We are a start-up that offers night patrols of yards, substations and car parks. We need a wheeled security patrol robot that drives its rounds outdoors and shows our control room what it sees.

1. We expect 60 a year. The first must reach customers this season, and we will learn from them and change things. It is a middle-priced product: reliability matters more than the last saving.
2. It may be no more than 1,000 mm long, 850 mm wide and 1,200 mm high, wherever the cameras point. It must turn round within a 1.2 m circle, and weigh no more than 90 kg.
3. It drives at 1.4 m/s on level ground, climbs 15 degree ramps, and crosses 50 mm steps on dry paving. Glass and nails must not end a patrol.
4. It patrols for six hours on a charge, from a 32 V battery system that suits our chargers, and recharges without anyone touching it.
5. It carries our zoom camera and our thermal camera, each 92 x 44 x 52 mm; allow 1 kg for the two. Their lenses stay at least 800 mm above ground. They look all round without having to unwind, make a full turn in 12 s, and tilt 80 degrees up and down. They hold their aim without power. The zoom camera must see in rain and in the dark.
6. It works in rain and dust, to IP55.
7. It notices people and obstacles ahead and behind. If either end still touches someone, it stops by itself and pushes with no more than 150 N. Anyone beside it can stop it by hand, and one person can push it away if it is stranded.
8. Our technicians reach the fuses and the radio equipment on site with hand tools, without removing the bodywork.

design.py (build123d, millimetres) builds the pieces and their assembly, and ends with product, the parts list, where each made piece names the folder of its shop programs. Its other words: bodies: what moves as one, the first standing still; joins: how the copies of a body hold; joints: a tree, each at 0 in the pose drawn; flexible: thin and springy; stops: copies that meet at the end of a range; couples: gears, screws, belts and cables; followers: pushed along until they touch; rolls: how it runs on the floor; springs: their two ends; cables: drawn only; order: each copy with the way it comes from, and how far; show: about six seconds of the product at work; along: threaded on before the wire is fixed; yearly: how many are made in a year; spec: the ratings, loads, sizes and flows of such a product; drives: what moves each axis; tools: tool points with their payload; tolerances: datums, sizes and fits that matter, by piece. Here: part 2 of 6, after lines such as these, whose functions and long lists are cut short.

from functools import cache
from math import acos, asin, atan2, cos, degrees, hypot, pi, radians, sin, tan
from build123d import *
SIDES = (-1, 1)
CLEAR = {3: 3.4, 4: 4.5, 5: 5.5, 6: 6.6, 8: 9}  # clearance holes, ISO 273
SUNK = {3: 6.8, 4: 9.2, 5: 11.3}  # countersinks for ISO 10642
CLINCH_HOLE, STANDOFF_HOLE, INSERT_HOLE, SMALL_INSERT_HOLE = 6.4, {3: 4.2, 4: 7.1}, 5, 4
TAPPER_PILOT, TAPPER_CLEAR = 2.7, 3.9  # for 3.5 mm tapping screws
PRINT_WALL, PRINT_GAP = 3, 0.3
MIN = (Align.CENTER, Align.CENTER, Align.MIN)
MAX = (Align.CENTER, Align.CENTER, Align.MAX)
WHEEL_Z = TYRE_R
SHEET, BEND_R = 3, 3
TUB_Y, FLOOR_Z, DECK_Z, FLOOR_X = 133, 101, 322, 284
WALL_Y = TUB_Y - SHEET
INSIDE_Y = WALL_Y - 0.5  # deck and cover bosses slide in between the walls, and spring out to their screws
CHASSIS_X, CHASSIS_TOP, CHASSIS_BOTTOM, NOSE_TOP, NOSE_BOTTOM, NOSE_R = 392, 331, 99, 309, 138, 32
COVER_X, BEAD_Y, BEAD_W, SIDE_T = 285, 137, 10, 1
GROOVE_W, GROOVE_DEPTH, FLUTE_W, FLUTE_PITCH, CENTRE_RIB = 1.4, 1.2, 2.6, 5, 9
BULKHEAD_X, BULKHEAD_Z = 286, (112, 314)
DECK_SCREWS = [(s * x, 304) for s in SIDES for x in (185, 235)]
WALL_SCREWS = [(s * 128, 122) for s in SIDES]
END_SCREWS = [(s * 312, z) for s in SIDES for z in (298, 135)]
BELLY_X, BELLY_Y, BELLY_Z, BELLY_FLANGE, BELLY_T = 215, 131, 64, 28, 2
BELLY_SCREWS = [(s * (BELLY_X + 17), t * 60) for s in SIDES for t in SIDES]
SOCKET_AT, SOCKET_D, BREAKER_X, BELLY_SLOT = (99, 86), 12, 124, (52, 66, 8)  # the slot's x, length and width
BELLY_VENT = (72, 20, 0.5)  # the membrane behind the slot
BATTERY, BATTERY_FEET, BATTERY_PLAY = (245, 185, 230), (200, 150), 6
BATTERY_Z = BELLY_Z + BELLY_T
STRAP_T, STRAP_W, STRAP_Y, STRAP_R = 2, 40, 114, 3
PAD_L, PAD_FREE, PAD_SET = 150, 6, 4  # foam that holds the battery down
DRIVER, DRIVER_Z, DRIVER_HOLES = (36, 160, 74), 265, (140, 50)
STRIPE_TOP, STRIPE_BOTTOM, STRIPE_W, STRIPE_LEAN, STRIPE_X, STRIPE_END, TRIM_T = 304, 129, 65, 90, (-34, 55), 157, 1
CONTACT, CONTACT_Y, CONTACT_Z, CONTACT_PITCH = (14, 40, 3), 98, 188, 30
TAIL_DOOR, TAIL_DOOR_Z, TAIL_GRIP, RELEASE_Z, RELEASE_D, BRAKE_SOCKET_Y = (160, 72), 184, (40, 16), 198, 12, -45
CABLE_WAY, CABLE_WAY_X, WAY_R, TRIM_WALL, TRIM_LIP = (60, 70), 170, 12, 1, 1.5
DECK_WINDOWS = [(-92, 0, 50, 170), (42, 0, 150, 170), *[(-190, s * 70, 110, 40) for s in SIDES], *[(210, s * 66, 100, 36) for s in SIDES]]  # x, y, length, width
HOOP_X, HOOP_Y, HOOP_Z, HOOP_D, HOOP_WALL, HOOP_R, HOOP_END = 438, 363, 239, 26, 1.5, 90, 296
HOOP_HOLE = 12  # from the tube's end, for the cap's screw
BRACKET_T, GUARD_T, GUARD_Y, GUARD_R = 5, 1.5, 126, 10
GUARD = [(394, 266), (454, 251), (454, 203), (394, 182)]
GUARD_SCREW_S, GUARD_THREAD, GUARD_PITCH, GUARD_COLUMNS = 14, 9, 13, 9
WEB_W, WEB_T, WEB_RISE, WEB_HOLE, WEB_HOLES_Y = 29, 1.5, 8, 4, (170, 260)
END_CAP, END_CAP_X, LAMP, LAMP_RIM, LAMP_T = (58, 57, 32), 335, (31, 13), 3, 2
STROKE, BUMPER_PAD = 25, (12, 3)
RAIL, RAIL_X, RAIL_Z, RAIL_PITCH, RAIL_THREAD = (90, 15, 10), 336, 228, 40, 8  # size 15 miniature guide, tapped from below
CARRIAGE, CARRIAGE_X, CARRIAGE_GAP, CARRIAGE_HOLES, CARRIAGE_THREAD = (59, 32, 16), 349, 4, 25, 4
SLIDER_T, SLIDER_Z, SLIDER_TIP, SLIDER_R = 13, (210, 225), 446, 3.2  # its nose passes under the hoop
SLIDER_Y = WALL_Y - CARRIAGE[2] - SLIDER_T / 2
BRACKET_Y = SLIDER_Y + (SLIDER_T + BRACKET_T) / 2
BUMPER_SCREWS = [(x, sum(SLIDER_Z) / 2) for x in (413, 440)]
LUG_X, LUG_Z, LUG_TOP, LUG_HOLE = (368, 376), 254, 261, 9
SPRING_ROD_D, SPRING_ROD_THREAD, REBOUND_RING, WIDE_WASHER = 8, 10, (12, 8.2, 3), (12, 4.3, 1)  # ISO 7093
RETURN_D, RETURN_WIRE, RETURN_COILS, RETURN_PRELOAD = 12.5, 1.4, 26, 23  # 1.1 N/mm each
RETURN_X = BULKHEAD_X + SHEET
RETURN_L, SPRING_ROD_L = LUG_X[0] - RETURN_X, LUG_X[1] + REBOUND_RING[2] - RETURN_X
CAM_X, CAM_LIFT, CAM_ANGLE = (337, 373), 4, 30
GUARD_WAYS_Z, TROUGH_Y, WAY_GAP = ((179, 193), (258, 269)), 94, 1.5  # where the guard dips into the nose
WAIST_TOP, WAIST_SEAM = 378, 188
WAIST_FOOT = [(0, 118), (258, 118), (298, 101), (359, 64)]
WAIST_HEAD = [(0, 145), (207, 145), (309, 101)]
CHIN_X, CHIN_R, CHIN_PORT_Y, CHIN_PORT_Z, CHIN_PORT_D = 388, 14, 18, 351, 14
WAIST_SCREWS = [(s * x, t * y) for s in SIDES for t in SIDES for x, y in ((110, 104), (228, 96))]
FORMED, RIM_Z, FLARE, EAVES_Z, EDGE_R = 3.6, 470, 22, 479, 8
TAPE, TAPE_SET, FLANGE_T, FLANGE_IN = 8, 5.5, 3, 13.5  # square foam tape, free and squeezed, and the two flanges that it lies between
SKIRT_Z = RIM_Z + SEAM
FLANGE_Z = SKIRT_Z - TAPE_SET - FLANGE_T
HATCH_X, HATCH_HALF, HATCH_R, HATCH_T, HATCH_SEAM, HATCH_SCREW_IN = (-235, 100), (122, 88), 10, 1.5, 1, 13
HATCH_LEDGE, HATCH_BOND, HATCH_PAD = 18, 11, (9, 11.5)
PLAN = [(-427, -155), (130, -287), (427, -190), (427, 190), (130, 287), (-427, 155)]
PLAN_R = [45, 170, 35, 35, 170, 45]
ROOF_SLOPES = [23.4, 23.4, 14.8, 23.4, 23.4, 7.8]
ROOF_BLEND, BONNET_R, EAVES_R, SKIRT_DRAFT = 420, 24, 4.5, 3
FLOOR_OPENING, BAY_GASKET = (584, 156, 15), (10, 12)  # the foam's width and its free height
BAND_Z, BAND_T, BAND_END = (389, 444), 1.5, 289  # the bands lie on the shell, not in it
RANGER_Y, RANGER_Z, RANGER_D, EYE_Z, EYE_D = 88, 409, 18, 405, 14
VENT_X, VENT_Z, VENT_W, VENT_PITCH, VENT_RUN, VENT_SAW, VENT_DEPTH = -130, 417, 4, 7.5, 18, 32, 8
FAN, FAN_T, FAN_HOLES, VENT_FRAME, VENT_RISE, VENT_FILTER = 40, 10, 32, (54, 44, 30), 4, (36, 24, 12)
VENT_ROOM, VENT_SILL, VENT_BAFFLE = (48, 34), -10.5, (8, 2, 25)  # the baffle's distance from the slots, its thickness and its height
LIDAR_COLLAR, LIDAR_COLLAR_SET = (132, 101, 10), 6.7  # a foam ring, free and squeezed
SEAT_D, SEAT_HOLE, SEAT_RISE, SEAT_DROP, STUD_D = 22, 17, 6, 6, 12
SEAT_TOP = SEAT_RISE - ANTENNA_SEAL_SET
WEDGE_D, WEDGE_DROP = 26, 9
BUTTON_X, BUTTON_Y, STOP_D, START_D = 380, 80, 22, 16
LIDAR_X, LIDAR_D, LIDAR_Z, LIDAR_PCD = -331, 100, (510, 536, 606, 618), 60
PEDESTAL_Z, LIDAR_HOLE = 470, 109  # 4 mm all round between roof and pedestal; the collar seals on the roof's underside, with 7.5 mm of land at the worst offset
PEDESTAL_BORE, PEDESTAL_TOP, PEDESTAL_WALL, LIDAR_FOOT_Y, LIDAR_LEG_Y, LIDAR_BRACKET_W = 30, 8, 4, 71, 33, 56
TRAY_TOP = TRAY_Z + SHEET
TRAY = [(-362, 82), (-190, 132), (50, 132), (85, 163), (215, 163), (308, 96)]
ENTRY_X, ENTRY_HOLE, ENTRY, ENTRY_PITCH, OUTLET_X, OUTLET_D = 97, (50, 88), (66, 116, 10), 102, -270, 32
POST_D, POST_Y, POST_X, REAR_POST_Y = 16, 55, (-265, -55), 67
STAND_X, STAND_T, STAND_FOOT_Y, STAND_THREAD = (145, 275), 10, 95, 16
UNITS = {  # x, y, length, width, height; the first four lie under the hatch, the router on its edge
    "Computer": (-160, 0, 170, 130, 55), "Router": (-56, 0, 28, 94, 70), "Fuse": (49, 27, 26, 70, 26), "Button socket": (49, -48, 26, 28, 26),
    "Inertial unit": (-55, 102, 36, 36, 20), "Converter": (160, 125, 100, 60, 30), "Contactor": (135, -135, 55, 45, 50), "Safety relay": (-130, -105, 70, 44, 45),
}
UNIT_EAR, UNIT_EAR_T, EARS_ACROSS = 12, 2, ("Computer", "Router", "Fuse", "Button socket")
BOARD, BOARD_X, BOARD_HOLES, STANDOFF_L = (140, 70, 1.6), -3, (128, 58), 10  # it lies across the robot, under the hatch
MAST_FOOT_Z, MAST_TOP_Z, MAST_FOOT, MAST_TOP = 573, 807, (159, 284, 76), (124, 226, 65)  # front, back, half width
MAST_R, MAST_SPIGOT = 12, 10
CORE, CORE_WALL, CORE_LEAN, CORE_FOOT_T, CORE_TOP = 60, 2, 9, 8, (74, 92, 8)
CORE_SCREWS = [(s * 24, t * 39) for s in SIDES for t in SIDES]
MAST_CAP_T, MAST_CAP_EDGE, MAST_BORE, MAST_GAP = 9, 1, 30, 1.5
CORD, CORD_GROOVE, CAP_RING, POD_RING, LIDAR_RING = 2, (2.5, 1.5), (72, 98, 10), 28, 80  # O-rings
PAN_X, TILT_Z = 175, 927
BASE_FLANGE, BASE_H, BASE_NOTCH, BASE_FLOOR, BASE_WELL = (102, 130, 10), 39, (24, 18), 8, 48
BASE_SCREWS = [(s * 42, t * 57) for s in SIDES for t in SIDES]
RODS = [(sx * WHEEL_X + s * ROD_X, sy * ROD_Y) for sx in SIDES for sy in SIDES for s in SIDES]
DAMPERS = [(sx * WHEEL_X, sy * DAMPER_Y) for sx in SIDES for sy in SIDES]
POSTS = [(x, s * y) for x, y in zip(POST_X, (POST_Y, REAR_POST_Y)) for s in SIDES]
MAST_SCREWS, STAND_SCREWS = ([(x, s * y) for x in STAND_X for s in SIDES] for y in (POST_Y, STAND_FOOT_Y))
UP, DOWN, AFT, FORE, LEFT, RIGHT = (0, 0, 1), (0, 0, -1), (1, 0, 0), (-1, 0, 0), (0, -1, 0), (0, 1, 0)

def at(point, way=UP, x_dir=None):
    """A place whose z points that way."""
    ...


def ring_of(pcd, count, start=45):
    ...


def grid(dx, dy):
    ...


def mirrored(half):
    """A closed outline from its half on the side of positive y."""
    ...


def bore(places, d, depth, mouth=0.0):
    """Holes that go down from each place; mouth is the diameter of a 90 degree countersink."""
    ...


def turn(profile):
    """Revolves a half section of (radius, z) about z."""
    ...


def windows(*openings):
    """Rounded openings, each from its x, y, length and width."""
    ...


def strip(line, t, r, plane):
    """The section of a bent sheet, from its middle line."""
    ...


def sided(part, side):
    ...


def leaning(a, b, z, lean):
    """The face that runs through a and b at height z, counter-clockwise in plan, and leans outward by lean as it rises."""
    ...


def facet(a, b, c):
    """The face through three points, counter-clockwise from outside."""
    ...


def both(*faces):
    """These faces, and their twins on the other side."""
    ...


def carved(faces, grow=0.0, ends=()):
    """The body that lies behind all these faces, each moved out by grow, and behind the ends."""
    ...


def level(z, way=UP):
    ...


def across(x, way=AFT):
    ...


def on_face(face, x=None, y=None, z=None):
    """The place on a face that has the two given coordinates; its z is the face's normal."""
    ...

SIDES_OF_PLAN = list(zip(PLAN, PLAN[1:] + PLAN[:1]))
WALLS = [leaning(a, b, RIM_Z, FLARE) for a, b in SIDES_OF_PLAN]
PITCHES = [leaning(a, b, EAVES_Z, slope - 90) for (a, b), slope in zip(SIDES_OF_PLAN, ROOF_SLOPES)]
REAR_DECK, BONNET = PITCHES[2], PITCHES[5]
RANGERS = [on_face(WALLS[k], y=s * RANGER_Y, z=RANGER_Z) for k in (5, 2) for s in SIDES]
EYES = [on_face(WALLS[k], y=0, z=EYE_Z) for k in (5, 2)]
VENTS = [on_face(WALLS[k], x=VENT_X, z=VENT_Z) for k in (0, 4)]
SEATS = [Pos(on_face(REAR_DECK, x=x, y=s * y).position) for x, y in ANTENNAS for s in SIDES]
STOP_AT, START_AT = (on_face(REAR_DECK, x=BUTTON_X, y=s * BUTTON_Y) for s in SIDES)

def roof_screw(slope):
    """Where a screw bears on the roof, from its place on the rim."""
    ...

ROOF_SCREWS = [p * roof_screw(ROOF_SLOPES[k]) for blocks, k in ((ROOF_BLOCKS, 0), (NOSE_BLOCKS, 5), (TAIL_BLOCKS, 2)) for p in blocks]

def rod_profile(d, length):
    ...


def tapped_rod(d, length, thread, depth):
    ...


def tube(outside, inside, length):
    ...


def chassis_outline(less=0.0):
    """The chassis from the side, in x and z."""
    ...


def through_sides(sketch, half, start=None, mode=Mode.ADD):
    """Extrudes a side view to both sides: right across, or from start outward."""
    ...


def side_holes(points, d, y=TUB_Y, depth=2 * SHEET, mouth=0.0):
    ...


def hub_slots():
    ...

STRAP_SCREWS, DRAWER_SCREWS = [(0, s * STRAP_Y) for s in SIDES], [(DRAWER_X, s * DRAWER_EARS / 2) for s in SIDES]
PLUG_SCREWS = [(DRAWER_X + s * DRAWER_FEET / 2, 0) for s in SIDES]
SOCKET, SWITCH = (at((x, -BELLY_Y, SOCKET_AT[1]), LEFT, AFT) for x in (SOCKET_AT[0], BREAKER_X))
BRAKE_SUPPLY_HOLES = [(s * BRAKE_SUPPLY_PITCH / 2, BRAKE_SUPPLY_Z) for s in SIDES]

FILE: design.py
@cache
def make_bulkhead():
    with BuildPart() as plate:
        with BuildSketch():
            with Locations((0, sum(BULKHEAD_Z) / 2)):
                Rectangle(2 * WALL_Y, BULKHEAD_Z[1] - BULKHEAD_Z[0])
            with Locations((0, WHEEL_Z)):
                RectangleRounded(190, 70, 20, mode=Mode.SUBTRACT)
            with Locations(*[(y, DRIVER_Z + z) for y, z in grid(*DRIVER_HOLES)], *BRAKE_SUPPLY_HOLES):
                Circle(CLINCH_HOLE / 2, mode=Mode.SUBTRACT)
            with Locations(*[(s * SLIDER_Y, LUG_Z) for s in SIDES]):
                Circle(CLEAR[4] / 2, mode=Mode.SUBTRACT)
        extrude(amount=SHEET)
    return plate.part


@cache
def make_deck():
    y, z = INSIDE_Y - SHEET / 2, DECK_Z - SHEET / 2
    with BuildPart() as deck:
        extrude(strip([(-y, DECK_Z - 28), (-y, z), (y, z), (y, DECK_Z - 28)], SHEET, BEND_R, Plane.YZ), FLOOR_X + 1, both=True)
        with BuildSketch(Plane.XY.offset(DECK_Z)):
            add(windows(*DECK_WINDOWS, *[(s * CABLE_WAY_X, 0, *CABLE_WAY) for s in SIDES]))
        extrude(amount=-SHEET, mode=Mode.SUBTRACT)
        for points, d in ((RODS + STAND_SCREWS, CLEAR[6]), (DAMPERS, CLEAR[5]), (POSTS, CLEAR[8]), (WAIST_SCREWS, CLINCH_HOLE)):
            bore([(*p, DECK_Z) for p in points], d, SHEET)
        side_holes(DECK_SCREWS, CLINCH_HOLE, INSIDE_Y, SHEET)
    return deck.part


@cache
def make_belly_pan():
    """Comes down with the battery, its breaker and its plug on it. Its corners drain the chassis, and its slot lets the fan's air out."""
    x, y, z, top, zone = BELLY_X - BELLY_T / 2, BELLY_Y - BELLY_T / 2, BELLY_Z + BELLY_T / 2, FLOOR_Z - BELLY_T / 2, BELLY_T + BEND_R + 1
    hat = [(-BELLY_X - BELLY_FLANGE, top), (-x, top), (-x, z), (x, z), (x, top), (BELLY_X + BELLY_FLANGE, top)]
    with BuildPart() as pan:
        extrude(strip(hat, BELLY_T, BEND_R, Plane.XZ), BELLY_Y - zone, both=True)
        extrude(strip([(-y, FLOOR_Z - 0.5), (-y, z), (y, z), (y, FLOOR_Z - 0.5)], BELLY_T, BEND_R, Plane.YZ), BELLY_X - zone, both=True)
        bore([(*p, FLOOR_Z) for p in BELLY_SCREWS] + [(*p, BATTERY_Z) for p in grid(*BATTERY_FEET) + PLUG_SCREWS], CLEAR[5], BELLY_T)
        bore([SOCKET, SWITCH], SOCKET_D + 0.3, BELLY_T)
        with BuildSketch(Plane.XZ.offset(BELLY_Y)):
            with Locations((BELLY_SLOT[0], SOCKET_AT[1])):
                SlotOverall(*BELLY_SLOT[1:])
        extrude(amount=-BELLY_T, mode=Mode.SUBTRACT)
    return pan.part


@cache
def make_belly_vent():
    """Stuck behind the slot: it passes air, and keeps the wheels' spray off the battery.."""
    with BuildPart() as membrane:
        with BuildSketch():
            SlotOverall(*BELLY_VENT[:2])
        extrude(amount=BELLY_VENT[2])
    return membrane.part


STRAP_LEG_Y = BATTERY[1] / 2 + BATTERY_PLAY + STRAP_T
STRAP_HALF = [(STRAP_Y + 9, FLOOR_Z + SHEET + STRAP_T / 2), (STRAP_LEG_Y, FLOOR_Z + SHEET + STRAP_T / 2), (STRAP_LEG_Y, BATTERY_Z + BATTERY[2] + PAD_SET + STRAP_T / 2)]


@cache
def make_battery_strap():
    with BuildPart() as strap:
        extrude(strip([(-y, z) for y, z in STRAP_HALF] + STRAP_HALF[::-1], STRAP_T, STRAP_R, Plane.YZ), STRAP_W / 2, both=True)
        bore([(*p, FLOOR_Z + SHEET + STRAP_T) for p in STRAP_SCREWS], CLEAR[5], STRAP_T)
    return strap.part


def make_battery_pad():
    return make_block(STRAP_W, PAD_L, PAD_FREE)


@cache
def make_side_cover():
    with BuildPart() as cover:
        with BuildSketch():
            add(chassis_outline(BEAD_W + PRINT_GAP))
            add(hub_slots(), mode=Mode.SUBTRACT)
            for points, d in ((DECK_SCREWS + WALL_SCREWS, CLEAR[5]), (END_SCREWS, CLEAR[4])):
                with Locations(*points):
                    Circle(d / 2, mode=Mode.SUBTRACT)
        extrude(amount=SIDE_T / 2, both=True)
    return cover.part


@cache
def make_trim_plate(k):
    """One of the two slanted bright plates between the wheels."""
    x, slope = STRIPE_X[k], STRIPE_LEAN / (STRIPE_TOP - STRIPE_BOTTOM)
    with BuildPart() as plate:
        with BuildSketch() as outline:
            Polygon((x, STRIPE_TOP), (x + STRIPE_LEAN, STRIPE_BOTTOM), (x + STRIPE_LEAN + STRIPE_W, STRIPE_BOTTOM), (x + STRIPE_W, STRIPE_TOP), align=None)
            with Locations((STRIPE_END, 0)):
                Rectangle(100, 2 * STRIPE_TOP, align=(Align.MIN, Align.MIN), mode=Mode.SUBTRACT)
            fillet(outline.vertices(), 1)
            if k == 0:
                with Locations(*[(x + STRIPE_W / 2 + (STRIPE_TOP - z) * slope, z) for z in (140, 152, 164)]):
                    SlotOverall(STRIPE_W - 6, 4, mode=Mode.SUBTRACT)
        extrude(amount=TRIM_T / 2, both=True)
    return plate.part


def chassis_body(less=0.0, half=BEAD_Y):
    with BuildPart() as body:
        through_sides(chassis_outline(less), half)
    return body.part


def relief(pattern, reach=45):
    """What a pattern, drawn in y and z, takes out of an end cover's skin."""
    with BuildPart() as cut:
        extrude(Plane.YZ.offset(CHASSIS_X + 1) * pattern, reach, dir=FORE)
        add(chassis_body(GROOVE_DEPTH), mode=Mode.SUBTRACT)
    return cut.part


def bumper_ways(inner, outer, low, high):
    """A slot on each side of an end cover, for what slides through it."""
    with Locations(*[(CHASSIS_X, s * (inner + outer) / 2, (low + high) / 2) for s in SIDES]):
        Box(4 * PRINT_WALL, outer - inner + 2 * WAY_GAP, high - low + 2 * WAY_GAP, mode=Mode.SUBTRACT)


def end_cover():
    """What nose and tail share, drawn as the tail: the skin, its bead round the side covers, four bosses and the slots for the sliders."""
    with BuildSketch() as beads:
        with GridLocations(2 * (BEAD_Y - BEAD_W) + GROOVE_W, 0, 2, 1):
            Rectangle(GROOVE_W, 2 * WAIST_TOP)
    bead_lines = relief(beads.sketch, CHASSIS_X + 1 - COVER_X)
    with BuildPart() as cover:
        add(chassis_body())
        fillet(cover.faces().filter_by(Axis.Y).edges(), 4)
        split(bisect_by=Plane.YZ.offset(COVER_X + PRINT_GAP))
        add(chassis_body(PRINT_WALL + 1, TUB_Y + PRINT_GAP), mode=Mode.SUBTRACT)
        add(chassis_body(BEAD_W, BEAD_Y + 1), mode=Mode.SUBTRACT)
        with BuildSketch() as bosses:
            for x, z in END_SCREWS[2:]:
                with Locations((x, z + (15 if z > WHEEL_Z else -15))):
                    SlotCenterToCenter(30, 13, rotation=90)
            add(chassis_outline(2), mode=Mode.INTERSECT)
        for boss in bosses.faces():
            through_sides(boss, INSIDE_Y, INSIDE_Y - 11)
        side_holes(END_SCREWS[2:], INSERT_HOLE, INSIDE_Y, 8)
        add(bead_lines, mode=Mode.SUBTRACT)
        bumper_ways(SLIDER_Y - SLIDER_T / 2, BRACKET_Y + BRACKET_T, *SLIDER_Z)
    return cover.part


def nose_pattern():
    """Four framed and ribbed fields, a V between the upper two and a rib between the lower two, in y and z."""
    (low, lower), (upper, top), edge = (135, 168), (273, 306), 120
    with BuildSketch() as fields:
        for s in SIDES:
            Polygon(*[(s * 26, upper), (s * edge, upper), (s * edge, top), (s * 54, top)][::s], align=None)
            Polygon(*[(s * 16, low), (s * edge, low), (s * edge, lower), (s * 12, lower)][::s], align=None)
        fillet(fields.vertices(), 3)
    with BuildSketch() as ribs:
        for z in (low + lower, upper + top):
            with Locations((0, z / 2)), GridLocations(0, FLUTE_PITCH, 1, 6):
                Rectangle(2 * BEAD_Y, FLUTE_PITCH - FLUTE_W)
        add(offset(fields.sketch, -GROOVE_W, mode=Mode.PRIVATE), mode=Mode.INTERSECT)
    with BuildSketch() as pattern:
        add(fields.sketch - ribs.sketch)
        Polygon((0, 277), (46, 309), (34, 309), (0, 286), (-34, 309), (-46, 309), align=None)
        with Locations((0, (low + lower) / 2)), GridLocations(CENTRE_RIB, 0, 2, 1):
            Rectangle(GROOVE_W, lower - low + 4)
    return pattern.sketch


@cache
def make_nose_cover():
    """The guard's two edges slide into troughs, which also carry the panel between them."""
    ribbing, depth = relief(nose_pattern()), CHASSIS_X - GUARD[0][0] + STROKE + WAY_GAP
    with BuildPart() as cover:
        add(end_cover())
        add(ribbing, mode=Mode.SUBTRACT)
        for low, high in GUARD_WAYS_Z:
            with Locations((CHASSIS_X - depth - PRINT_WALL, 0, (low + high) / 2)):
                Box(depth, 2 * TROUGH_Y, high - low + 2 * PRINT_WALL, align=(Align.MIN, Align.CENTER, Align.CENTER))
            with Locations((CHASSIS_X, 0, (low + high) / 2)):
                Box(2 * depth, 2 * (GUARD_Y + WAY_GAP), high - low, mode=Mode.SUBTRACT)
        bumper_ways(BRACKET_Y - BRACKET_T / 2, BRACKET_Y + BRACKET_T / 2, GUARD[3][1], GUARD[0][1])
    return cover.part


CONTACTS = [at((CHASSIS_X - 1.5, s * CONTACT_Y, CONTACT_Z), AFT, (0, 1, 0)) for s in SIDES]
CONTACT_SCREWS = [p * Pos(0, s * CONTACT_PITCH / 2, CONTACT[2]) for p in CONTACTS for s in SIDES]
TERMINAL, TERMINAL_T, TERMINAL_LEAD = (6, 11.5), 0.8, 6
RELEASE_AT = at((CHASSIS_X - 1.5, 0, RELEASE_Z), AFT, RIGHT)
BRAKE_SOCKET_AT = at((CHASSIS_X, BRAKE_SOCKET_Y, RELEASE_Z), AFT, RIGHT)


@cache
def make_tail_cover():
    door = relief(Pos(0, TAIL_DOOR_Z) * trace(RectangleRounded(*TAIL_DOOR, 5).edges(), GROOVE_W))
    with BuildPart() as cover:
        add(end_cover())
        add(door, mode=Mode.SUBTRACT)
        with Locations(*CONTACTS):
            Box(CONTACT[0] + 0.6, CONTACT[1] + 0.6, 3, align=MIN, mode=Mode.SUBTRACT)
        with Locations(*[p * Pos(0, (TERMINAL[0] - TERMINAL[1]) / 2) for p in CONTACTS]):
            Box(TERMINAL[0] + 2, TERMINAL[1] + 2.5, 10, mode=Mode.SUBTRACT)  # the terminal lies on the bare contact
        with Locations((CHASSIS_X, 0, RELEASE_Z)):
            Box(3, *TAIL_GRIP, mode=Mode.SUBTRACT)
        bore(CONTACT_SCREWS, CLEAR[3], 10)
        bore([RELEASE_AT], RELEASE_D + 0.4, 10)
        bore([BRAKE_SOCKET_AT], SOCKET_D + 0.3, 10)
    return cover.part


@cache
def make_charging_contact():
    with BuildPart() as contact:
        with BuildSketch():
            RectangleRounded(*CONTACT[:2], 2)
        extrude(amount=CONTACT[2])
        bore([(0, k * CONTACT_PITCH / 2, CONTACT[2]) for k in (-1, 0, 1)], CLEAR[3], CONTACT[2], SUNK[3])
    return contact.part


# ---------------------------------------------------------------- bumpers, drawn as the rear one

@cache
def make_bumper_hoop():
    with BuildPart() as hoop:
        with BuildLine():
            path = FilletPolyline((HOOP_END, -HOOP_Y), (HOOP_X, -HOOP_Y), (HOOP_X, HOOP_Y), (HOOP_END, HOOP_Y), radius=HOOP_R)
        with BuildSketch(Plane((HOOP_END, -HOOP_Y, 0), z_dir=AFT)):
            Circle(HOOP_D / 2)
            Circle(HOOP_D / 2 - HOOP_WALL, mode=Mode.SUBTRACT)
        sweep(path=path)
        bore([at((HOOP_END + HOOP_HOLE, s * HOOP_Y, -HOOP_D / 2), DOWN) for s in SIDES], TAPPER_PILOT, HOOP_WALL + 1)
    return hoop.part


SLIDER_SCREWS = [(CARRIAGE_X + x, RAIL_Z + z) for x, z in grid(CARRIAGE_HOLES, CARRIAGE_HOLES)]
LUG_AT = at((LUG_X[1], LUG_Z, 0), AFT)


def slider_outline():
    """In x and z: the heel that meets the pad, the cam underneath, the nose, and the lug for the spring."""
    heel, top, (low, high), ramp = RETURN_X + BUMPER_PAD[1] + STROKE, RAIL_Z + CARRIAGE[1] / 2, SLIDER_Z, CAM_LIFT / tan(radians(CAM_ANGLE))
    with BuildSketch() as outline:
        Polygon((heel, top), (heel, low), (CAM_X[0], low), (CAM_X[0] + ramp, low - CAM_LIFT), (CAM_X[1] - ramp, low - CAM_LIFT), (CAM_X[1], low), (SLIDER_TIP, low), (SLIDER_TIP, high),
                (LUG_X[1] + 6, high), (LUG_X[1], top), (LUG_X[1], LUG_TOP), (LUG_X[0], LUG_TOP), (LUG_X[0], top), align=None)
        fillet([v for v in outline.vertices() if v.Y < LUG_TOP], SLIDER_R)
    return outline.sketch


@cache
def make_bumper_slider():
    """Rides on a carriage and carries a bracket of the hoop. Its cam forces the switch open, and holds it so to the end of the stroke.."""
    with BuildPart() as slider:
        extrude(slider_outline(), SLIDER_T / 2, both=True)
        bore([(*p, SLIDER_T / 2) for p in SLIDER_SCREWS], CLEAR[3], SLIDER_T)
        bore([(*p, SLIDER_T / 2) for p in BUMPER_SCREWS], 5, SLIDER_T)
        bore([LUG_AT], LUG_HOLE, LUG_X[1] - LUG_X[0])
    return slider.part


@cache
def make_spring_rod():
    """Guides a bumper's spring."""
    return tapped_rod(SPRING_ROD_D, SPRING_ROD_L, 4, SPRING_ROD_THREAD)


def make_bumper_spring():
    return tube(RETURN_D, RETURN_D - 2 * RETURN_WIRE, RETURN_L)


def make_rebound_ring():
    return tube(*REBOUND_RING)


def guard_screws():
    """On the upper and the lower slope of the bracket, in its plane."""
    places = []
    for root, tip, s in ((GUARD[0], GUARD[1], 1), (GUARD[3], GUARD[2], -1)):
        along = (Vector(tip) - Vector(root)).normalized()
        places.append((Vector(root) + along * GUARD_SCREW_S, Vector(-along.Y, along.X) * s))
    return places


@cache
def make_bumper_bracket():
    """A cheek of the front bumper, under the guard's end."""
    with BuildPart() as bracket:
        with BuildSketch() as outline:
            Polygon(*GUARD[::-1], align=None)
            fillet(outline.vertices().group_by(Axis.X)[-1], GUARD_R)
            with Locations((HOOP_X + 20, HOOP_Z)):
                SlotCenterToCenter(40, HOOP_D + 0.2, mode=Mode.SUBTRACT)
            with Locations((HOOP_X + 2, HOOP_Z)):
                Rectangle(20, 30, align=(Align.MIN, Align.MIN), mode=Mode.SUBTRACT)
        extrude(amount=BRACKET_T / 2, both=True)
        bore([(*p, BRACKET_T / 2) for p in BUMPER_SCREWS], CLEAR[5], BRACKET_T)
        bore([at(p, way) for p, way in guard_screws()], 3, GUARD_THREAD)
    return bracket.part


@cache
def make_tail_bracket():
    """A saddle under the rear hoop.."""
    (low, high), root, shoulder = SLIDER_Z, GUARD[0][0] + 2, HOOP_X - HOOP_D / 2 - 4
    with BuildPart() as bracket:
        with BuildSketch():
            Polygon((root, low), (SLIDER_TIP, low), (SLIDER_TIP, HOOP_Z), (shoulder, HOOP_Z), (shoulder, high), (root, high), align=None)
            with Locations((HOOP_X, HOOP_Z)):
                Circle(HOOP_D / 2 + 0.1, mode=Mode.SUBTRACT)
        extrude(amount=BRACKET_T / 2, both=True)
        bore([(*p, BRACKET_T / 2) for p in BUMPER_SCREWS], CLEAR[5], BRACKET_T)
    return bracket.part


@cache
def make_bumper_web():
    """Stiffens a corner of the hoop from inside."""
    inner = (HOOP_D ** 2 / 4 - WEB_RISE ** 2) ** 0.5
    x, y = HOOP_X - inner - WEB_W / 2, HOOP_Y - inner - WEB_W / 2
    with BuildPart() as web:
        extrude(strip([(END_CAP_X + 1, y), (x, y), (x, BEAD_Y + 4)], WEB_W, HOOP_R - inner - WEB_W, Plane.XY), WEB_T / 2, both=True)
        bore([(x, v, WEB_T / 2) for v in WEB_HOLES_Y], WEB_HOLE, WEB_T)
    return web.part


def guard_holes(rows, largest):
    """Places and diameters. Each row has its point in x and z, its normal, and the half width that stays plain."""
    columns = [(GUARD_PITCH * (k + 0.5), round(largest - 0.4 * k, 1)) for k in range(GUARD_COLUMNS)]
    return [(at((p.X, s * y, p.Y), (way.X, 0, way.Y)) * Pos(0, 0, GUARD_T), d) for p, way, clear in rows for y, d in columns if y > clear for s in SIDES]


def fold_holes():
    """A row along the crest of each fold."""
    crests = [(Vector(corner), (way + Vector(1, 0)).normalized()) for corner, (_, way) in zip(GUARD[1:3], guard_screws())]
    return guard_holes([(corner - way * GUARD_R * (1 / way.X - 1), way, 0) for corner, way in crests], 7)


@cache
def make_bumper_guard():
    """The perforated cover of the front bumper; its holes shrink from the middle outward."""
    (_, upper), (_, lower) = guard_screws()
    corner = lambda way: Vector(GUARD_T / 2, GUARD_T / 2 * (1 - way.X) / way.Y)
    line = [Vector(GUARD[0]) + upper * (GUARD_T / 2), Vector(GUARD[1]) + corner(upper), Vector(GUARD[2]) + corner(lower), Vector(GUARD[3]) + lower * (GUARD_T / 2)]
    rows = [(Vector(GUARD[1][0], z), Vector(1, 0), clear) for z, clear in ((237.5, 36), (230.5, 36), (223.5, 60), (216.5, 60))]
    rows += [(p + Vector(way.Y, -way.X) * (d if way.Y > 0 else -d), way, 0) for p, way in guard_screws() for d in (14, 23, 32)]
    with BuildPart() as guard:
        extrude(strip(line, GUARD_T, GUARD_R, Plane.XZ), GUARD_Y, both=True)
        add([place * Cylinder(d / 2, 3 * GUARD_T, mode=Mode.PRIVATE) for place, d in guard_holes(rows, 5.5) + fold_holes()], mode=Mode.SUBTRACT)
        bore([at((p.X, s * BRACKET_Y, p.Y), (way.X, 0, way.Y)) * Pos(0, 0, 2) for p, way in guard_screws() for s in SIDES], CLEAR[3], 4)
    return guard.part


CAP_FACE = END_CAP[2] / 2
CAP_SCREW_X = HOOP_END + HOOP_HOLE - END_CAP_X + END_CAP[0] / 2


@cache
def make_end_cap(hand):
    """Its x runs along the tube toward the bend, its y outward from the tube's axis; its screw comes from -z (hand -1) or +z."""
    length, width, height = END_CAP
    with BuildPart() as cap:
        with Locations((0, CAP_FACE + 1, 0)):
            Box(length, width, height, align=(Align.CENTER, Align.MAX, Align.CENTER))
        fillet(cap.edges().filter_by(Axis.X).group_by(Axis.Y)[-1], 7)
        fillet(cap.faces().sort_by(Axis.X)[0].edges(), 3)
        bore([at((length / 2, 0, 0), AFT)], HOOP_D + 0.4, END_CAP_X - HOOP_END, HOOP_D + 1.6)
        with BuildSketch(Plane.XZ.offset(-CAP_FACE - 1)):
            SlotOverall(LAMP[0] + 0.4, LAMP[1] + 0.4)
        extrude(amount=1.5, mode=Mode.SUBTRACT)
        bore([at((CAP_SCREW_X, 0, hand * height / 2), (0, 0, hand))], TAPPER_CLEAR, height / 2)
    return cap.part


@cache
def make_lamp_bezel():
    with BuildPart() as bezel:
        with BuildSketch():
            SlotOverall(*LAMP)
            SlotOverall(LAMP[0] - 2 * LAMP_RIM, LAMP[1] - 2 * LAMP_RIM, mode=Mode.SUBTRACT)
        extrude(amount=LAMP_T)
    return bezel.part


@cache
def make_reflector():
    with BuildPart() as lens:
        with BuildSketch():
            SlotOverall(LAMP[0] - 2 * LAMP_RIM - 0.3, LAMP[1] - 2 * LAMP_RIM - 0.3)
        extrude(amount=LAMP_T)
    return lens.part


# ---------------------------------------------------------------- waist, drawn as the rear half

def waist_body(grow=0.0, ends=()):
    foot, head = [(*p, CHASSIS_TOP) for p in WAIST_FOOT], [(*p, WAIST_TOP) for p in WAIST_HEAD]
    flanks = both(facet(foot[0], head[0], foot[1]), facet(foot[1], head[1], foot[2]), facet(foot[2], head[2], foot[3]))
    return carved(flanks + [across(foot[3][0])], grow, ends)


def chin_body(grow=0.0, ends=()):
    (x, y), (_, wide) = WAIST_FOOT[3], WAIST_HEAD[2]
    body = carved(both(facet((x, y, CHASSIS_TOP), (x, wide, WAIST_TOP), (CHIN_X, y, CHASSIS_TOP))) + [across(CHIN_X), level(CHASSIS_TOP, DOWN)], grow, ends)
    return body.fillet(CHIN_R + grow, body.edges().filter_by(Axis.X).group_by(Axis.Z)[0])


@cache
def waist():
    """Faceted walls and chin on a ledge, which roofs the chassis and carries its bead. The shell rests on the bosses."""
    top, ledge = level(WAIST_TOP - PRINT_GAP), CHASSIS_TOP - PRINT_WALL
    with BuildPart() as walls:
        add(waist_body(0, [top, level(NOSE_TOP, DOWN), across(-WAIST_SEAM, FORE)]))
        add(chin_body(0, [top, across(WAIST_FOOT[2][0], FORE)]))
        add(chassis_body(-PRINT_GAP), mode=Mode.SUBTRACT)
    with BuildPart() as piece:
        add(chassis_body())
        fillet(piece.faces().filter_by(Axis.Y).edges(), 4)
        with Locations((-WAIST_SEAM, 0, CHASSIS_TOP - BEAD_W)):
            Box(WAIST_SEAM + COVER_X - PRINT_GAP, 300, 20, align=(Align.MIN, Align.CENTER, Align.MIN), mode=Mode.INTERSECT)
        with Locations((0, 0, ledge)):
            Box(600, 2 * (TUB_Y + PRINT_GAP), 20, align=MAX, mode=Mode.SUBTRACT)
        add(walls.part)
        add(waist_body(0, [level(CHASSIS_TOP + 1), level(ledge + 1, DOWN), across(-WAIST_SEAM, FORE), across(COVER_X - PRINT_GAP)]))
        add(waist_body(-PRINT_WALL, [level(WAIST_TOP + 1), level(NOSE_TOP, DOWN), across(-WAIST_SEAM - 1, FORE)]), mode=Mode.SUBTRACT)
        add(chin_body(-PRINT_WALL, [level(WAIST_TOP + 1), across(WAIST_FOOT[2][0] - 1, FORE)]), mode=Mode.SUBTRACT)
        with BuildPart() as ribs:
            for x, y in WAIST_SCREWS:
                if x > -WAIST_SEAM:
                    with Locations((x, y, DECK_Z)):
                        Cylinder(8, WAIST_TOP - DECK_Z, align=MIN)
                    with Locations((x, y * 1.25, CHASSIS_TOP)):
                        Box(4, abs(y) / 2, WAIST_TOP - PRINT_GAP - CHASSIS_TOP, align=MIN)
            add(waist_body(-1), mode=Mode.INTERSECT)
        bore([(*p, WAIST_TOP) for p in WAIST_SCREWS], CLEAR[5], WAIST_TOP - DECK_Z)
    return piece.part


@cache
def make_waist_end():
    with BuildPart() as end:
        add(waist())
        split(bisect_by=Plane.YZ.offset(WAIST_SEAM + PRINT_GAP / 2))
        with BuildSketch(Plane.YZ.offset(CHIN_X)) as field:
            Polygon((-57, CHASSIS_TOP + 7), (57, CHASSIS_TOP + 7), (83, WAIST_TOP - 5), (-83, WAIST_TOP - 5), align=None)
            fillet(field.vertices(), 4)
        extrude(amount=-1, mode=Mode.SUBTRACT)
        bore([at((CHIN_X, s * CHIN_PORT_Y, CHIN_PORT_Z), AFT) for s in SIDES], CHIN_PORT_D + 0.4, PRINT_WALL + 1)
    return end.part


@cache
def make_waist_side():
    with BuildPart() as side:
        add(waist())
        with Locations((0, 0, WAIST_TOP)):
            Box(2 * WAIST_SEAM - PRINT_GAP, 200, 200, align=(Align.CENTER, Align.MIN, Align.CENTER), mode=Mode.INTERSECT)
    return side.part


# ---------------------------------------------------------------- shell and roof

def round_corners(body, grow, share=1.0):
    """Rounds the six upright edges of a body that follows the plan."""
    for (x, y), r in zip(PLAN, PLAN_R):
        upright = [e for e in body.edges() if e.geom_type == GeomType.LINE and abs(e.tangent_at().Z) > 0.7]
        body = body.fillet(r * share + grow, [min(upright, key=lambda e: e.distance_to((x, y, RIM_Z)))])
    return body

@cache
def shell_body(grow=0.0, top=RIM_Z):
    body = round_corners(carved(WALLS + [level(WAIST_TOP, DOWN)], grow, [level(top)]), grow)
    return body.fillet(EDGE_R + grow, body.faces().sort_by(Axis.Z)[0].edges())


def vent_cuts(vent):
    """Three level slots; each place is where the saw's middle stands at full depth, its x along the wall and its y outward."""
    outward = Vector(Plane(vent).z_dir.X, Plane(vent).z_dir.Y).normalized()
    return [at(vent.position + outward * (VENT_SAW / 2 - VENT_DEPTH + k * VENT_PITCH * tan(radians(FLARE))) + (0, 0, k * VENT_PITCH), UP, (outward.Y, -outward.X, 0)) for k in (-1, 0, 1)]


SENSOR_HOLES = [(RANGERS, RANGER_D + 0.5), (EYES, EYE_D + 0.5)]
ROOF_HOLES = [(ROOF_SCREWS, CLEAR[4] + 0.5), ([STOP_AT], STOP_D + 0.5), ([START_AT], START_D + 0.3)]
SHELL_HOLE = CLEAR[5] + 0.5


def floor_opening():
    with BuildSketch() as opening:
        RectangleRounded(*FLOOR_OPENING)
    return opening.sketch


@cache
def make_shell():
    with BuildPart() as shell:
        add(shell_body())
        add(shell_body(-FORMED, RIM_Z + 1), mode=Mode.SUBTRACT)
        extrude(floor_opening().moved(Pos(0, 0, WAIST_TOP)), FORMED, mode=Mode.SUBTRACT)
        bore([(*p, WAIST_TOP + FORMED) for p in WAIST_SCREWS], SHELL_HOLE, FORMED)
        for places, d in SENSOR_HOLES:
            bore(places, d, FORMED)
        for cut in vent_cuts(VENTS[0]) + vent_cuts(VENTS[1]):
            with BuildSketch(Plane(cut)):
                SlotCenterToCenter(VENT_RUN, VENT_SAW)
            extrude(amount=VENT_W / 2, both=True, mode=Mode.SUBTRACT)
    return shell.part


def band_skin(end):
    """The patch of the shell under the front (-1) or the rear (1) band."""
    with BuildPart() as reach:
        with BuildSketch(Plane.XZ):
            with Locations((end * (BAND_END + 100), sum(BAND_Z) / 2)):
                SlotOverall(200, BAND_Z[1] - BAND_Z[0])
        extrude(amount=300, both=True)
    return Shell([patch for face in shell_body().faces() if (hit := face & reach.part) for patch in hit.faces()])


@cache
def make_band(end):
    with BuildPart() as band:
        add(Solid.thicken(band_skin(end), BAND_T))
        for places, d in SENSOR_HOLES:
            bore([p * Pos(0, 0, BAND_T) for p in places], d, BAND_T)
    return band.part


def skirt_body(grow, low, high):
    return round_corners(carved([leaning(a, b, SKIRT_Z, -SKIRT_DRAFT) for a, b in SIDES_OF_PLAN], grow, [level(low, DOWN), level(high)]), grow, 0.92)


@cache
def roof_body(grow=0.0, low=SKIRT_Z, edge=EAVES_R):
    """Bonnet, rear deck and two blended flanks over a low skirt."""
    flanks = carved([PITCHES[k] for k in (0, 1, 3, 4)], grow, [level(low - 5, DOWN), level(EAVES_Z + 90)])
    creases = [e for e in flanks.edges() if 0.2 < abs(e.tangent_at().Z) < 0.7 and abs(e.center().X - PLAN[1][0]) < 40]
    with BuildPart() as body:
        add(flanks.fillet(ROOF_BLEND + grow, creases))
        add(carved([BONNET, REAR_DECK], grow), mode=Mode.INTERSECT)
        bonnet = min(body.faces(), key=lambda f: f.normal_at().get_angle(BONNET.z_dir))
        fillet([e for e in bonnet.edges() if abs(e.tangent_at().X) > 0.5], BONNET_R + grow)
        add(skirt_body(grow, low, EAVES_Z + 95), mode=Mode.INTERSECT)
        skirt = [f for f in body.faces() if abs(f.normal_at().Z) < 0.2]
        fillet([e for f in skirt for e in f.edges() if e.bounding_box().min.Z > low + 1], edge + grow)
    return body.part


def mast_opening():
    with BuildSketch() as opening:
        with Locations((220, 0)):
            RectangleRounded(136, 116, 12)
    return opening.sketch


HATCH_AT = on_face(BONNET, x=sum(HATCH_X) / 2, y=0)
HATCH_L = (HATCH_X[1] - HATCH_X[0]) / cos(radians(ROOF_SLOPES[5]))


def hatch_outline(grow=0.0, length=HATCH_L):
    """The hatch on the bonnet's slope: x across the robot, y aft."""
    with BuildSketch() as outline:
        Polygon((-HATCH_HALF[0], -length / 2), (HATCH_HALF[0], -length / 2), (HATCH_HALF[1], length / 2), (-HATCH_HALF[1], length / 2), align=None)
        if grow:
            offset(amount=grow, kind=Kind.INTERSECTION)
        fillet(outline.vertices(), max(HATCH_R + grow, 3))
    return outline.sketch


def hatch_opening():
    return Pos(sum(HATCH_X) / 2, 0) * Rot(0, 0, -90) * hatch_outline(HATCH_SEAM, HATCH_X[1] - HATCH_X[0])


def hatch_screws():
    """At the corners, and in the middle of each edge."""
    half = lambda y: sum(HATCH_HALF) / 2 + (HATCH_HALF[1] - HATCH_HALF[0]) * y / HATCH_L - HATCH_SCREW_IN
    end = HATCH_L / 2 - HATCH_SCREW_IN
    return [(i * half(k * end), k * end) for i in (-1, 0, 1) for k in (-1, 0, 1) if i or k]


@cache
def make_hatch():
    """Lies flush in the bonnet, over the fuses, the power board, the router and the plugs of the roof's leads."""
    with BuildPart() as lid:
        extrude(hatch_outline(), HATCH_T)
        bore([(*p, HATCH_T) for p in hatch_screws()], CLEAR[4], HATCH_T)
    return lid.part


@cache
def make_hatch_frame():
    """Bonded under the bonnet: a ledge for the foam tape, and blind pads that set its squeeze.."""
    ledge = -HATCH_T - TAPE_SET
    with BuildPart() as frame:
        extrude(hatch_outline(HATCH_BOND).moved(Pos(0, 0, -FORMED)), -PRINT_WALL)
        extrude(hatch_outline(HATCH_SEAM + PRINT_WALL).moved(Pos(0, 0, -FORMED)), ledge - PRINT_WALL + FORMED)
        extrude(hatch_outline(HATCH_SEAM), ledge, mode=Mode.SUBTRACT)
        extrude(hatch_outline(-HATCH_LEDGE), ledge - PRINT_WALL, mode=Mode.SUBTRACT)
        with Locations(*[(*p, -HATCH_T) for p in hatch_screws()]):
            Cylinder(HATCH_PAD[0] / 2, HATCH_PAD[1], align=MAX)
        bore([(*p, -HATCH_T) for p in hatch_screws()], INSERT_HOLE, 9)
    return frame.part


@cache
def make_hatch_gasket():
    with BuildPart() as gasket:
        extrude(hatch_outline() - hatch_outline(-TAPE), TAPE)
    return gasket.part


@cache
def make_roof():
    with BuildPart() as roof:
        add(roof_body())
        add(roof_body(-FORMED, RIM_Z), mode=Mode.SUBTRACT)
        extrude(mast_opening(), MAST_FOOT_Z, mode=Mode.SUBTRACT)
        extrude(hatch_opening(), MAST_FOOT_Z, mode=Mode.SUBTRACT)
        bore([(LIDAR_X, 0, MAST_FOOT_Z)], LIDAR_HOLE, 100)
        bore([p * Pos(0, 0, 10) for p in SEATS], SEAT_HOLE, 18)
        for places, d in ROOF_HOLES:
            bore(places, d, FORMED)
    return roof.part


def rim_outline(less):
    with BuildSketch() as outline:
        Polygon(*PLAN, align=None)
        for corner, r in zip(PLAN, PLAN_R):
            fillet(outline.vertices().sort_by_distance((*corner, 0))[0], r * 1.1)
        offset(amount=-less)
    return outline.sketch


def rim_flange(body):
    """A flat ring whose outside is the top of this body."""
    top = body.faces().sort_by(Axis.Z)[-1]
    with BuildPart() as flange:
        extrude(top.moved(Pos(0, 0, -top.center().Z)), FLANGE_T)
        extrude(rim_outline(FLANGE_IN), FLANGE_T, mode=Mode.SUBTRACT)
    return flange.part


@cache
def make_shell_flange():
    """Bonded on the blocks and, with a bead, to the wall: a flat seat for the foam tape, however the rim is trimmed.."""
    return rim_flange(shell_body(-FORMED, FLANGE_Z))


@cache
def make_roof_flange():
    """Bonded into the skirt on a flat table."""
    return rim_flange(skirt_body(-FORMED, SKIRT_Z, SKIRT_Z + FLANGE_T))


@cache
def make_roof_gasket():
    with BuildPart() as gasket:
        extrude(rim_outline(FLANGE_IN - TAPE) - rim_outline(FLANGE_IN), TAPE)
    return gasket.part


@cache
def make_bay_gasket():
    """Round the shell's floor opening."""
    with BuildPart() as gasket:
        with BuildSketch():
            RectangleRounded(FLOOR_OPENING[0] + 2 * BAY_GASKET[0], FLOOR_OPENING[1] + 2 * BAY_GASKET[0], FLOOR_OPENING[2] + BAY_GASKET[0])
            add(floor_opening(), mode=Mode.SUBTRACT)
        extrude(amount=BAY_GASKET[1])
    return gasket.part


LIDAR_COLLAR_AT = on_face(BONNET.offset(-FORMED - LIDAR_COLLAR_SET), x=LIDAR_X, y=0)


def make_lidar_collar():
    """Bonded on its seat. The bonnet comes down on it wherever it lies, and what stays unsqueezed fills the gap round the pedestal, so that no water stands there."""
    return tube(*LIDAR_COLLAR)


@cache
def make_roof_block(slope):
    """Bonded inside the rim."""
    wall = lambda z: FORMED / cos(radians(FLARE)) - z * tan(radians(FLARE))
    roof = lambda y: EAVES_Z - RIM_Z + y * tan(radians(slope)) - FORMED / cos(radians(slope))
    step, seat = FLANGE_IN + 2, FLANGE_Z - RIM_Z
    with BuildPart() as block:
        with BuildSketch(Plane.YZ):
            Polygon((wall(-24), -24), (wall(-24) + 4, -24), (34, roof(34) - 14), (34, roof(34)), (step, roof(step)), (step, seat), (wall(seat), seat), align=None)
        extrude(amount=12, both=True)
        bore([roof_screw(slope) * Pos(0, 0, -FORMED)], INSERT_HOLE, 9)
    return block.part


@cache
def make_vent_frame():
    """Bonded behind the flank's slots. Spray strikes the baffle and runs back over the sill."""
    gap, thick, high = VENT_BAFFLE
    with BuildPart() as frame:
        with BuildSketch():
            with Locations((0, VENT_RISE)):
                RectangleRounded(*VENT_FRAME[:2], 4)
        extrude(amount=VENT_FRAME[2])
        with Locations((0, VENT_SILL, 0)):
            Box(*VENT_ROOM, VENT_FRAME[2] - VENT_FILTER[2], align=(Align.CENTER, Align.MIN, Align.MIN), mode=Mode.SUBTRACT)
        with Locations((0, VENT_SILL, gap)):
            Box(VENT_ROOM[0], high, thick, align=(Align.CENTER, Align.MIN, Align.MIN))
            with GridLocations(VENT_FILTER[0] / 2, 0, 2, 1):
                Box(thick, high, VENT_FRAME[2] - VENT_FILTER[2] - gap, align=(Align.CENTER, Align.MIN, Align.MIN))  # the filter lies on these ribs
        with Locations((0, VENT_RISE, VENT_FRAME[2])):
            Box(*VENT_FILTER, align=MAX, mode=Mode.SUBTRACT)
        bore([(x, y + VENT_RISE, VENT_FRAME[2]) for x, y in grid(FAN_HOLES, FAN_HOLES)], TAPPER_PILOT, VENT_FILTER[2] - 1.5)
    return frame.part


@cache
def make_antenna_seat():
    """Stands an antenna upright on the sloping deck."""
    with BuildPart() as seat:
        with Locations((0, 0, SEAT_TOP)):
            Cylinder(SEAT_D / 2, 2 * SEAT_TOP, align=MAX)
        split(bisect_by=Plane((0, 0, 0), z_dir=REAR_DECK.z_dir))
        with Locations((0, 0, SEAT_TOP)):
            Cylinder(SEAT_HOLE / 2 - 0.2, SEAT_TOP + SEAT_DROP, align=MAX)
        bore([(0, 0, SEAT_TOP)], STUD_D + 0.3, SEAT_TOP + SEAT_DROP)
    return seat.part


@cache
def make_antenna_wedge():
    """Under the roof: the antenna's nut clamps the roof between it and the seat."""
    with BuildPart() as wedge:
        with Locations((0, 0, -WEDGE_DROP)):
            Cylinder(WEDGE_D / 2, 2 * WEDGE_DROP, align=MIN)
        split(bisect_by=Plane((0, 0, 0), z_dir=REAR_DECK.z_dir).offset(-FORMED), keep=Keep.BOTTOM)
        bore([(0, 0, SEAT_RISE)], SEAT_HOLE + 0.2, SEAT_RISE + SEAT_DROP + 0.5)
        bore([(0, 0, 0)], STUD_D + 0.3, WEDGE_DROP)
    return wedge.part


# ---------------------------------------------------------------- electronics deck and lidar

def unit_holes(name):
    """In the ears of a unit's base, so that it is screwed down from above."""
    x, y, length, width, _ = UNITS[name]
    if name in EARS_ACROSS:
        return [(x + u, y + s * (width + UNIT_EAR) / 2) for s in SIDES for u in ((-60, 60) if length > 150 else (0,))]
    return [(x + s * (length + UNIT_EAR) / 2, y) for s in SIDES]


BOARD_POSTS = [(BOARD_X + x, y) for y, x in grid(*BOARD_HOLES)]
UNIT_SCREWS, ENTRY_SCREWS = [p for name in UNITS for p in unit_holes(name)], [(ENTRY_X, s * ENTRY_PITCH / 2) for s in SIDES]
LIDAR_FEET = [(LIDAR_X + x, y) for x, y in grid(36, 2 * LIDAR_FOOT_Y)]


@cache
def make_electronics_deck():
    """Also the floor of the sealed bay."""
    with BuildPart() as tray:
        with BuildSketch() as outline:
            Polygon(*mirrored(TRAY), align=None)
            fillet(outline.vertices(), 12)
            with Locations((ENTRY_X, 0)):
                RectangleRounded(*ENTRY_HOLE, 4, mode=Mode.SUBTRACT)
            for points, d in ((POSTS, CLEAR[8]), (MAST_SCREWS, CLEAR[6]), (BOARD_POSTS, STANDOFF_HOLE[3]), (LIDAR_FEET + UNIT_SCREWS + ENTRY_SCREWS, CLINCH_HOLE), ([(OUTLET_X, 0)], OUTLET_D + 0.3)):
                with Locations(*points):
                    Circle(d / 2, mode=Mode.SUBTRACT)
        extrude(amount=SHEET)
    return tray.part


@cache
def make_power_board():
    with BuildPart() as board:
        with BuildSketch():
            Rectangle(*BOARD[:2])
            with Locations(*grid(*BOARD_HOLES)):
                Circle(1.6, mode=Mode.SUBTRACT)
        extrude(amount=BOARD[2])
    return board.part


PEDESTAL_D, PEDESTAL_H = LIDAR_D + 1, LIDAR_Z[0] - PEDESTAL_Z
LIDAR_SEAT_Z = LIDAR_Z[0] - PEDESTAL_TOP


@cache
def make_lidar_bracket(side):
    """One of two legs that reach up into the pedestal. Its web runs back as a gusset, and its foot lies under a post's screw.."""
    low, high, half, post = SHEET / 2, LIDAR_SEAT_Z - TRAY_TOP - SHEET / 2, LIDAR_BRACKET_W / 2, POST_X[0] - LIDAR_X
    with BuildPart() as bracket:
        extrude(strip([(LIDAR_FOOT_Y + 9, low), (LIDAR_LEG_Y, low), (LIDAR_LEG_Y, high), (PEDESTAL_BORE / 2 - 1, high)], SHEET, BEND_R, Plane.YZ), post + 12, both=True)
        with BuildSketch(Plane.XZ):
            Polygon((-half, 0), (post + 12, 0), (post + 12, 20), (half, PEDESTAL_Z - TRAY_TOP - 4), (half, high + SHEET), (-half, high + SHEET), align=None)
        extrude(amount=2 * LIDAR_FOOT_Y, both=True, mode=Mode.INTERSECT)
        bore([(x - LIDAR_X, y, SHEET) for x, y in LIDAR_FEET if y > 0], CLEAR[5], SHEET)
        bore([(post, POST_Y, SHEET)], CLEAR[8], SHEET)
        bore([(*p, high + SHEET) for p in ring_of(LIDAR_PCD, 4)[:2]], CLEAR[4], 2 * SHEET)
    return sided(bracket.part, side)


PEDESTAL_INSIDE = [(PEDESTAL_D / 2 - PEDESTAL_WALL, 0), (PEDESTAL_D / 2 - PEDESTAL_WALL, PEDESTAL_H - PEDESTAL_TOP), (PEDESTAL_BORE / 2, PEDESTAL_H - PEDESTAL_TOP)]


@cache
def make_lidar_pedestal():
    with BuildPart() as pedestal:
        turn([*PEDESTAL_INSIDE[::-1], *rod_profile(PEDESTAL_D, PEDESTAL_H), (PEDESTAL_BORE / 2, PEDESTAL_H)])
        bore([(*p, PEDESTAL_H) for p in ring_of(LIDAR_PCD, 4)], CLEAR[4], PEDESTAL_TOP)
        with Locations((0, 0, PEDESTAL_H - CORD_GROOVE[1])):
            add(tube(LIDAR_RING + CORD + CORD_GROOVE[0], LIDAR_RING + CORD - CORD_GROOVE[0], CORD_GROOVE[1]), mode=Mode.SUBTRACT)
    return pedestal.part


@cache
def make_collar_seat():
    """A cup, bonded all round under the pedestal, whose brim follows the bonnet. The brackets pass through its floor and clock it.."""
    brim = Pos(-LIDAR_X, 0, -PEDESTAL_Z) * LIDAR_COLLAR_AT
    with BuildPart() as seat:
        with Locations((0, 0, -PRINT_WALL)):
            Cylinder(PEDESTAL_D / 2 + PRINT_WALL, PEDESTAL_H, align=MIN)
        split(bisect_by=Plane(brim), keep=Keep.BOTTOM)
        with Locations(brim):
            Cylinder(LIDAR_COLLAR[0] / 2 + 1, PRINT_WALL + 1, align=MAX)
        bore([(0, 0, PEDESTAL_H)], PEDESTAL_D + PRINT_GAP, PEDESTAL_H)
        Box(LIDAR_BRACKET_W + 2 * PRINT_WALL, 2 * (LIDAR_LEG_Y + 2 * PRINT_GAP) + SHEET, PRINT_WALL, align=MAX, mode=Mode.SUBTRACT)
    return seat.part


# ---------------------------------------------------------------- mast

CORE_Z = (TRAY_TOP + CORE_FOOT_T, MAST_TOP_Z - CORE_TOP[2])
CORE_L = (CORE_Z[1] - CORE_Z[0]) / cos(radians(CORE_LEAN))
CORE_FOOT_X = PAN_X + CORE_L * sin(radians(CORE_LEAN))
CORE_WINDOW = (63, 24)  # height along the tube, diameter


@cache
def make_mast_tube():
    with BuildPart() as core:
        with BuildSketch():
            Rectangle(CORE, CORE)
            Rectangle(CORE - 2 * CORE_WALL, CORE - 2 * CORE_WALL, mode=Mode.SUBTRACT)
        extrude(amount=CORE_L + CORE, both=True)
        for z, keep in ((0, Keep.TOP), (CORE_L, Keep.BOTTOM)):
            split(bisect_by=Plane((0, 0, z), z_dir=(sin(radians(CORE_LEAN)), 0, cos(radians(CORE_LEAN)))), keep=keep)
        bore([at((-CORE / 2, 0, CORE_WINDOW[0]), FORE)], CORE_WINDOW[1], CORE_WALL)
    return core.part


@cache
def make_mast_foot():
    with BuildPart() as foot:
        with BuildSketch():
            with Locations((sum(STAND_X) / 2, 0)):
                RectangleRounded(STAND_X[1] - STAND_X[0] + 22, 2 * POST_Y + 22, 10)
            with Locations(*MAST_SCREWS):
                Circle(CLEAR[6] / 2, mode=Mode.SUBTRACT)
            with Locations((CORE_FOOT_X, 0)):
                Circle(MAST_BORE / 2, mode=Mode.SUBTRACT)
        extrude(amount=CORE_FOOT_T)
    return foot.part


@cache
def make_mast_top():
    with BuildPart() as top:
        with BuildSketch():
            RectangleRounded(*CORE_TOP[:2], 8)
            Circle(MAST_BORE / 2, mode=Mode.SUBTRACT)
        extrude(amount=CORE_TOP[2])
        bore([(*p, CORE_TOP[2]) for p in CORE_SCREWS], 5, CORE_TOP[2])
    return top.part


def base_outline():
    with BuildSketch() as outline:
        RectangleRounded(*BASE_FLANGE[:2], 6)
    return outline.sketch


def cap_ring():
    """The middle line of the O-ring under the head."""
    with BuildSketch() as line:
        RectangleRounded(*CAP_RING)
    return line.sketch


@cache
def make_mast_cap():
    with BuildPart() as cap:
        extrude(base_outline(), MAST_CAP_T)
        chamfer(cap.faces().sort_by(Axis.Z)[-1].edges(), MAST_CAP_EDGE)
        with BuildSketch(Plane.XY.offset(MAST_CAP_T)):
            trace(cap_ring().edges(), CORD_GROOVE[0])
        extrude(amount=-CORD_GROOVE[1], mode=Mode.SUBTRACT)
        bore([(0, 0, MAST_CAP_T)], MAST_BORE, MAST_CAP_T)
        bore([(*p, MAST_CAP_T) for p in CORE_SCREWS], CLEAR[5], MAST_CAP_T, SUNK[5])
        bore([(*p, MAST_CAP_T) for p in BASE_SCREWS], 5, MAST_CAP_T)
    return cap.part


def mast_faces():
    (a, b, w), (c, d, v) = MAST_FOOT, MAST_TOP
    return [facet((a, w, MAST_FOOT_Z), (a, -w, MAST_FOOT_Z), (c, 0, MAST_TOP_Z)), facet((b, -w, MAST_FOOT_Z), (b, w, MAST_FOOT_Z), (d, 0, MAST_TOP_Z)),
            *both(facet((b, w, MAST_FOOT_Z), (a, w, MAST_FOOT_Z), (c, v, MAST_TOP_Z)))]


def upright_rounded(body, r):
    return body.fillet(r, [e for e in body.edges() if abs(e.tangent_at().Z) > 0.6])


def mast_body(grow, low, high):
    return upright_rounded(carved(mast_faces(), grow, [level(low, DOWN), level(high)]), MAST_R + grow)
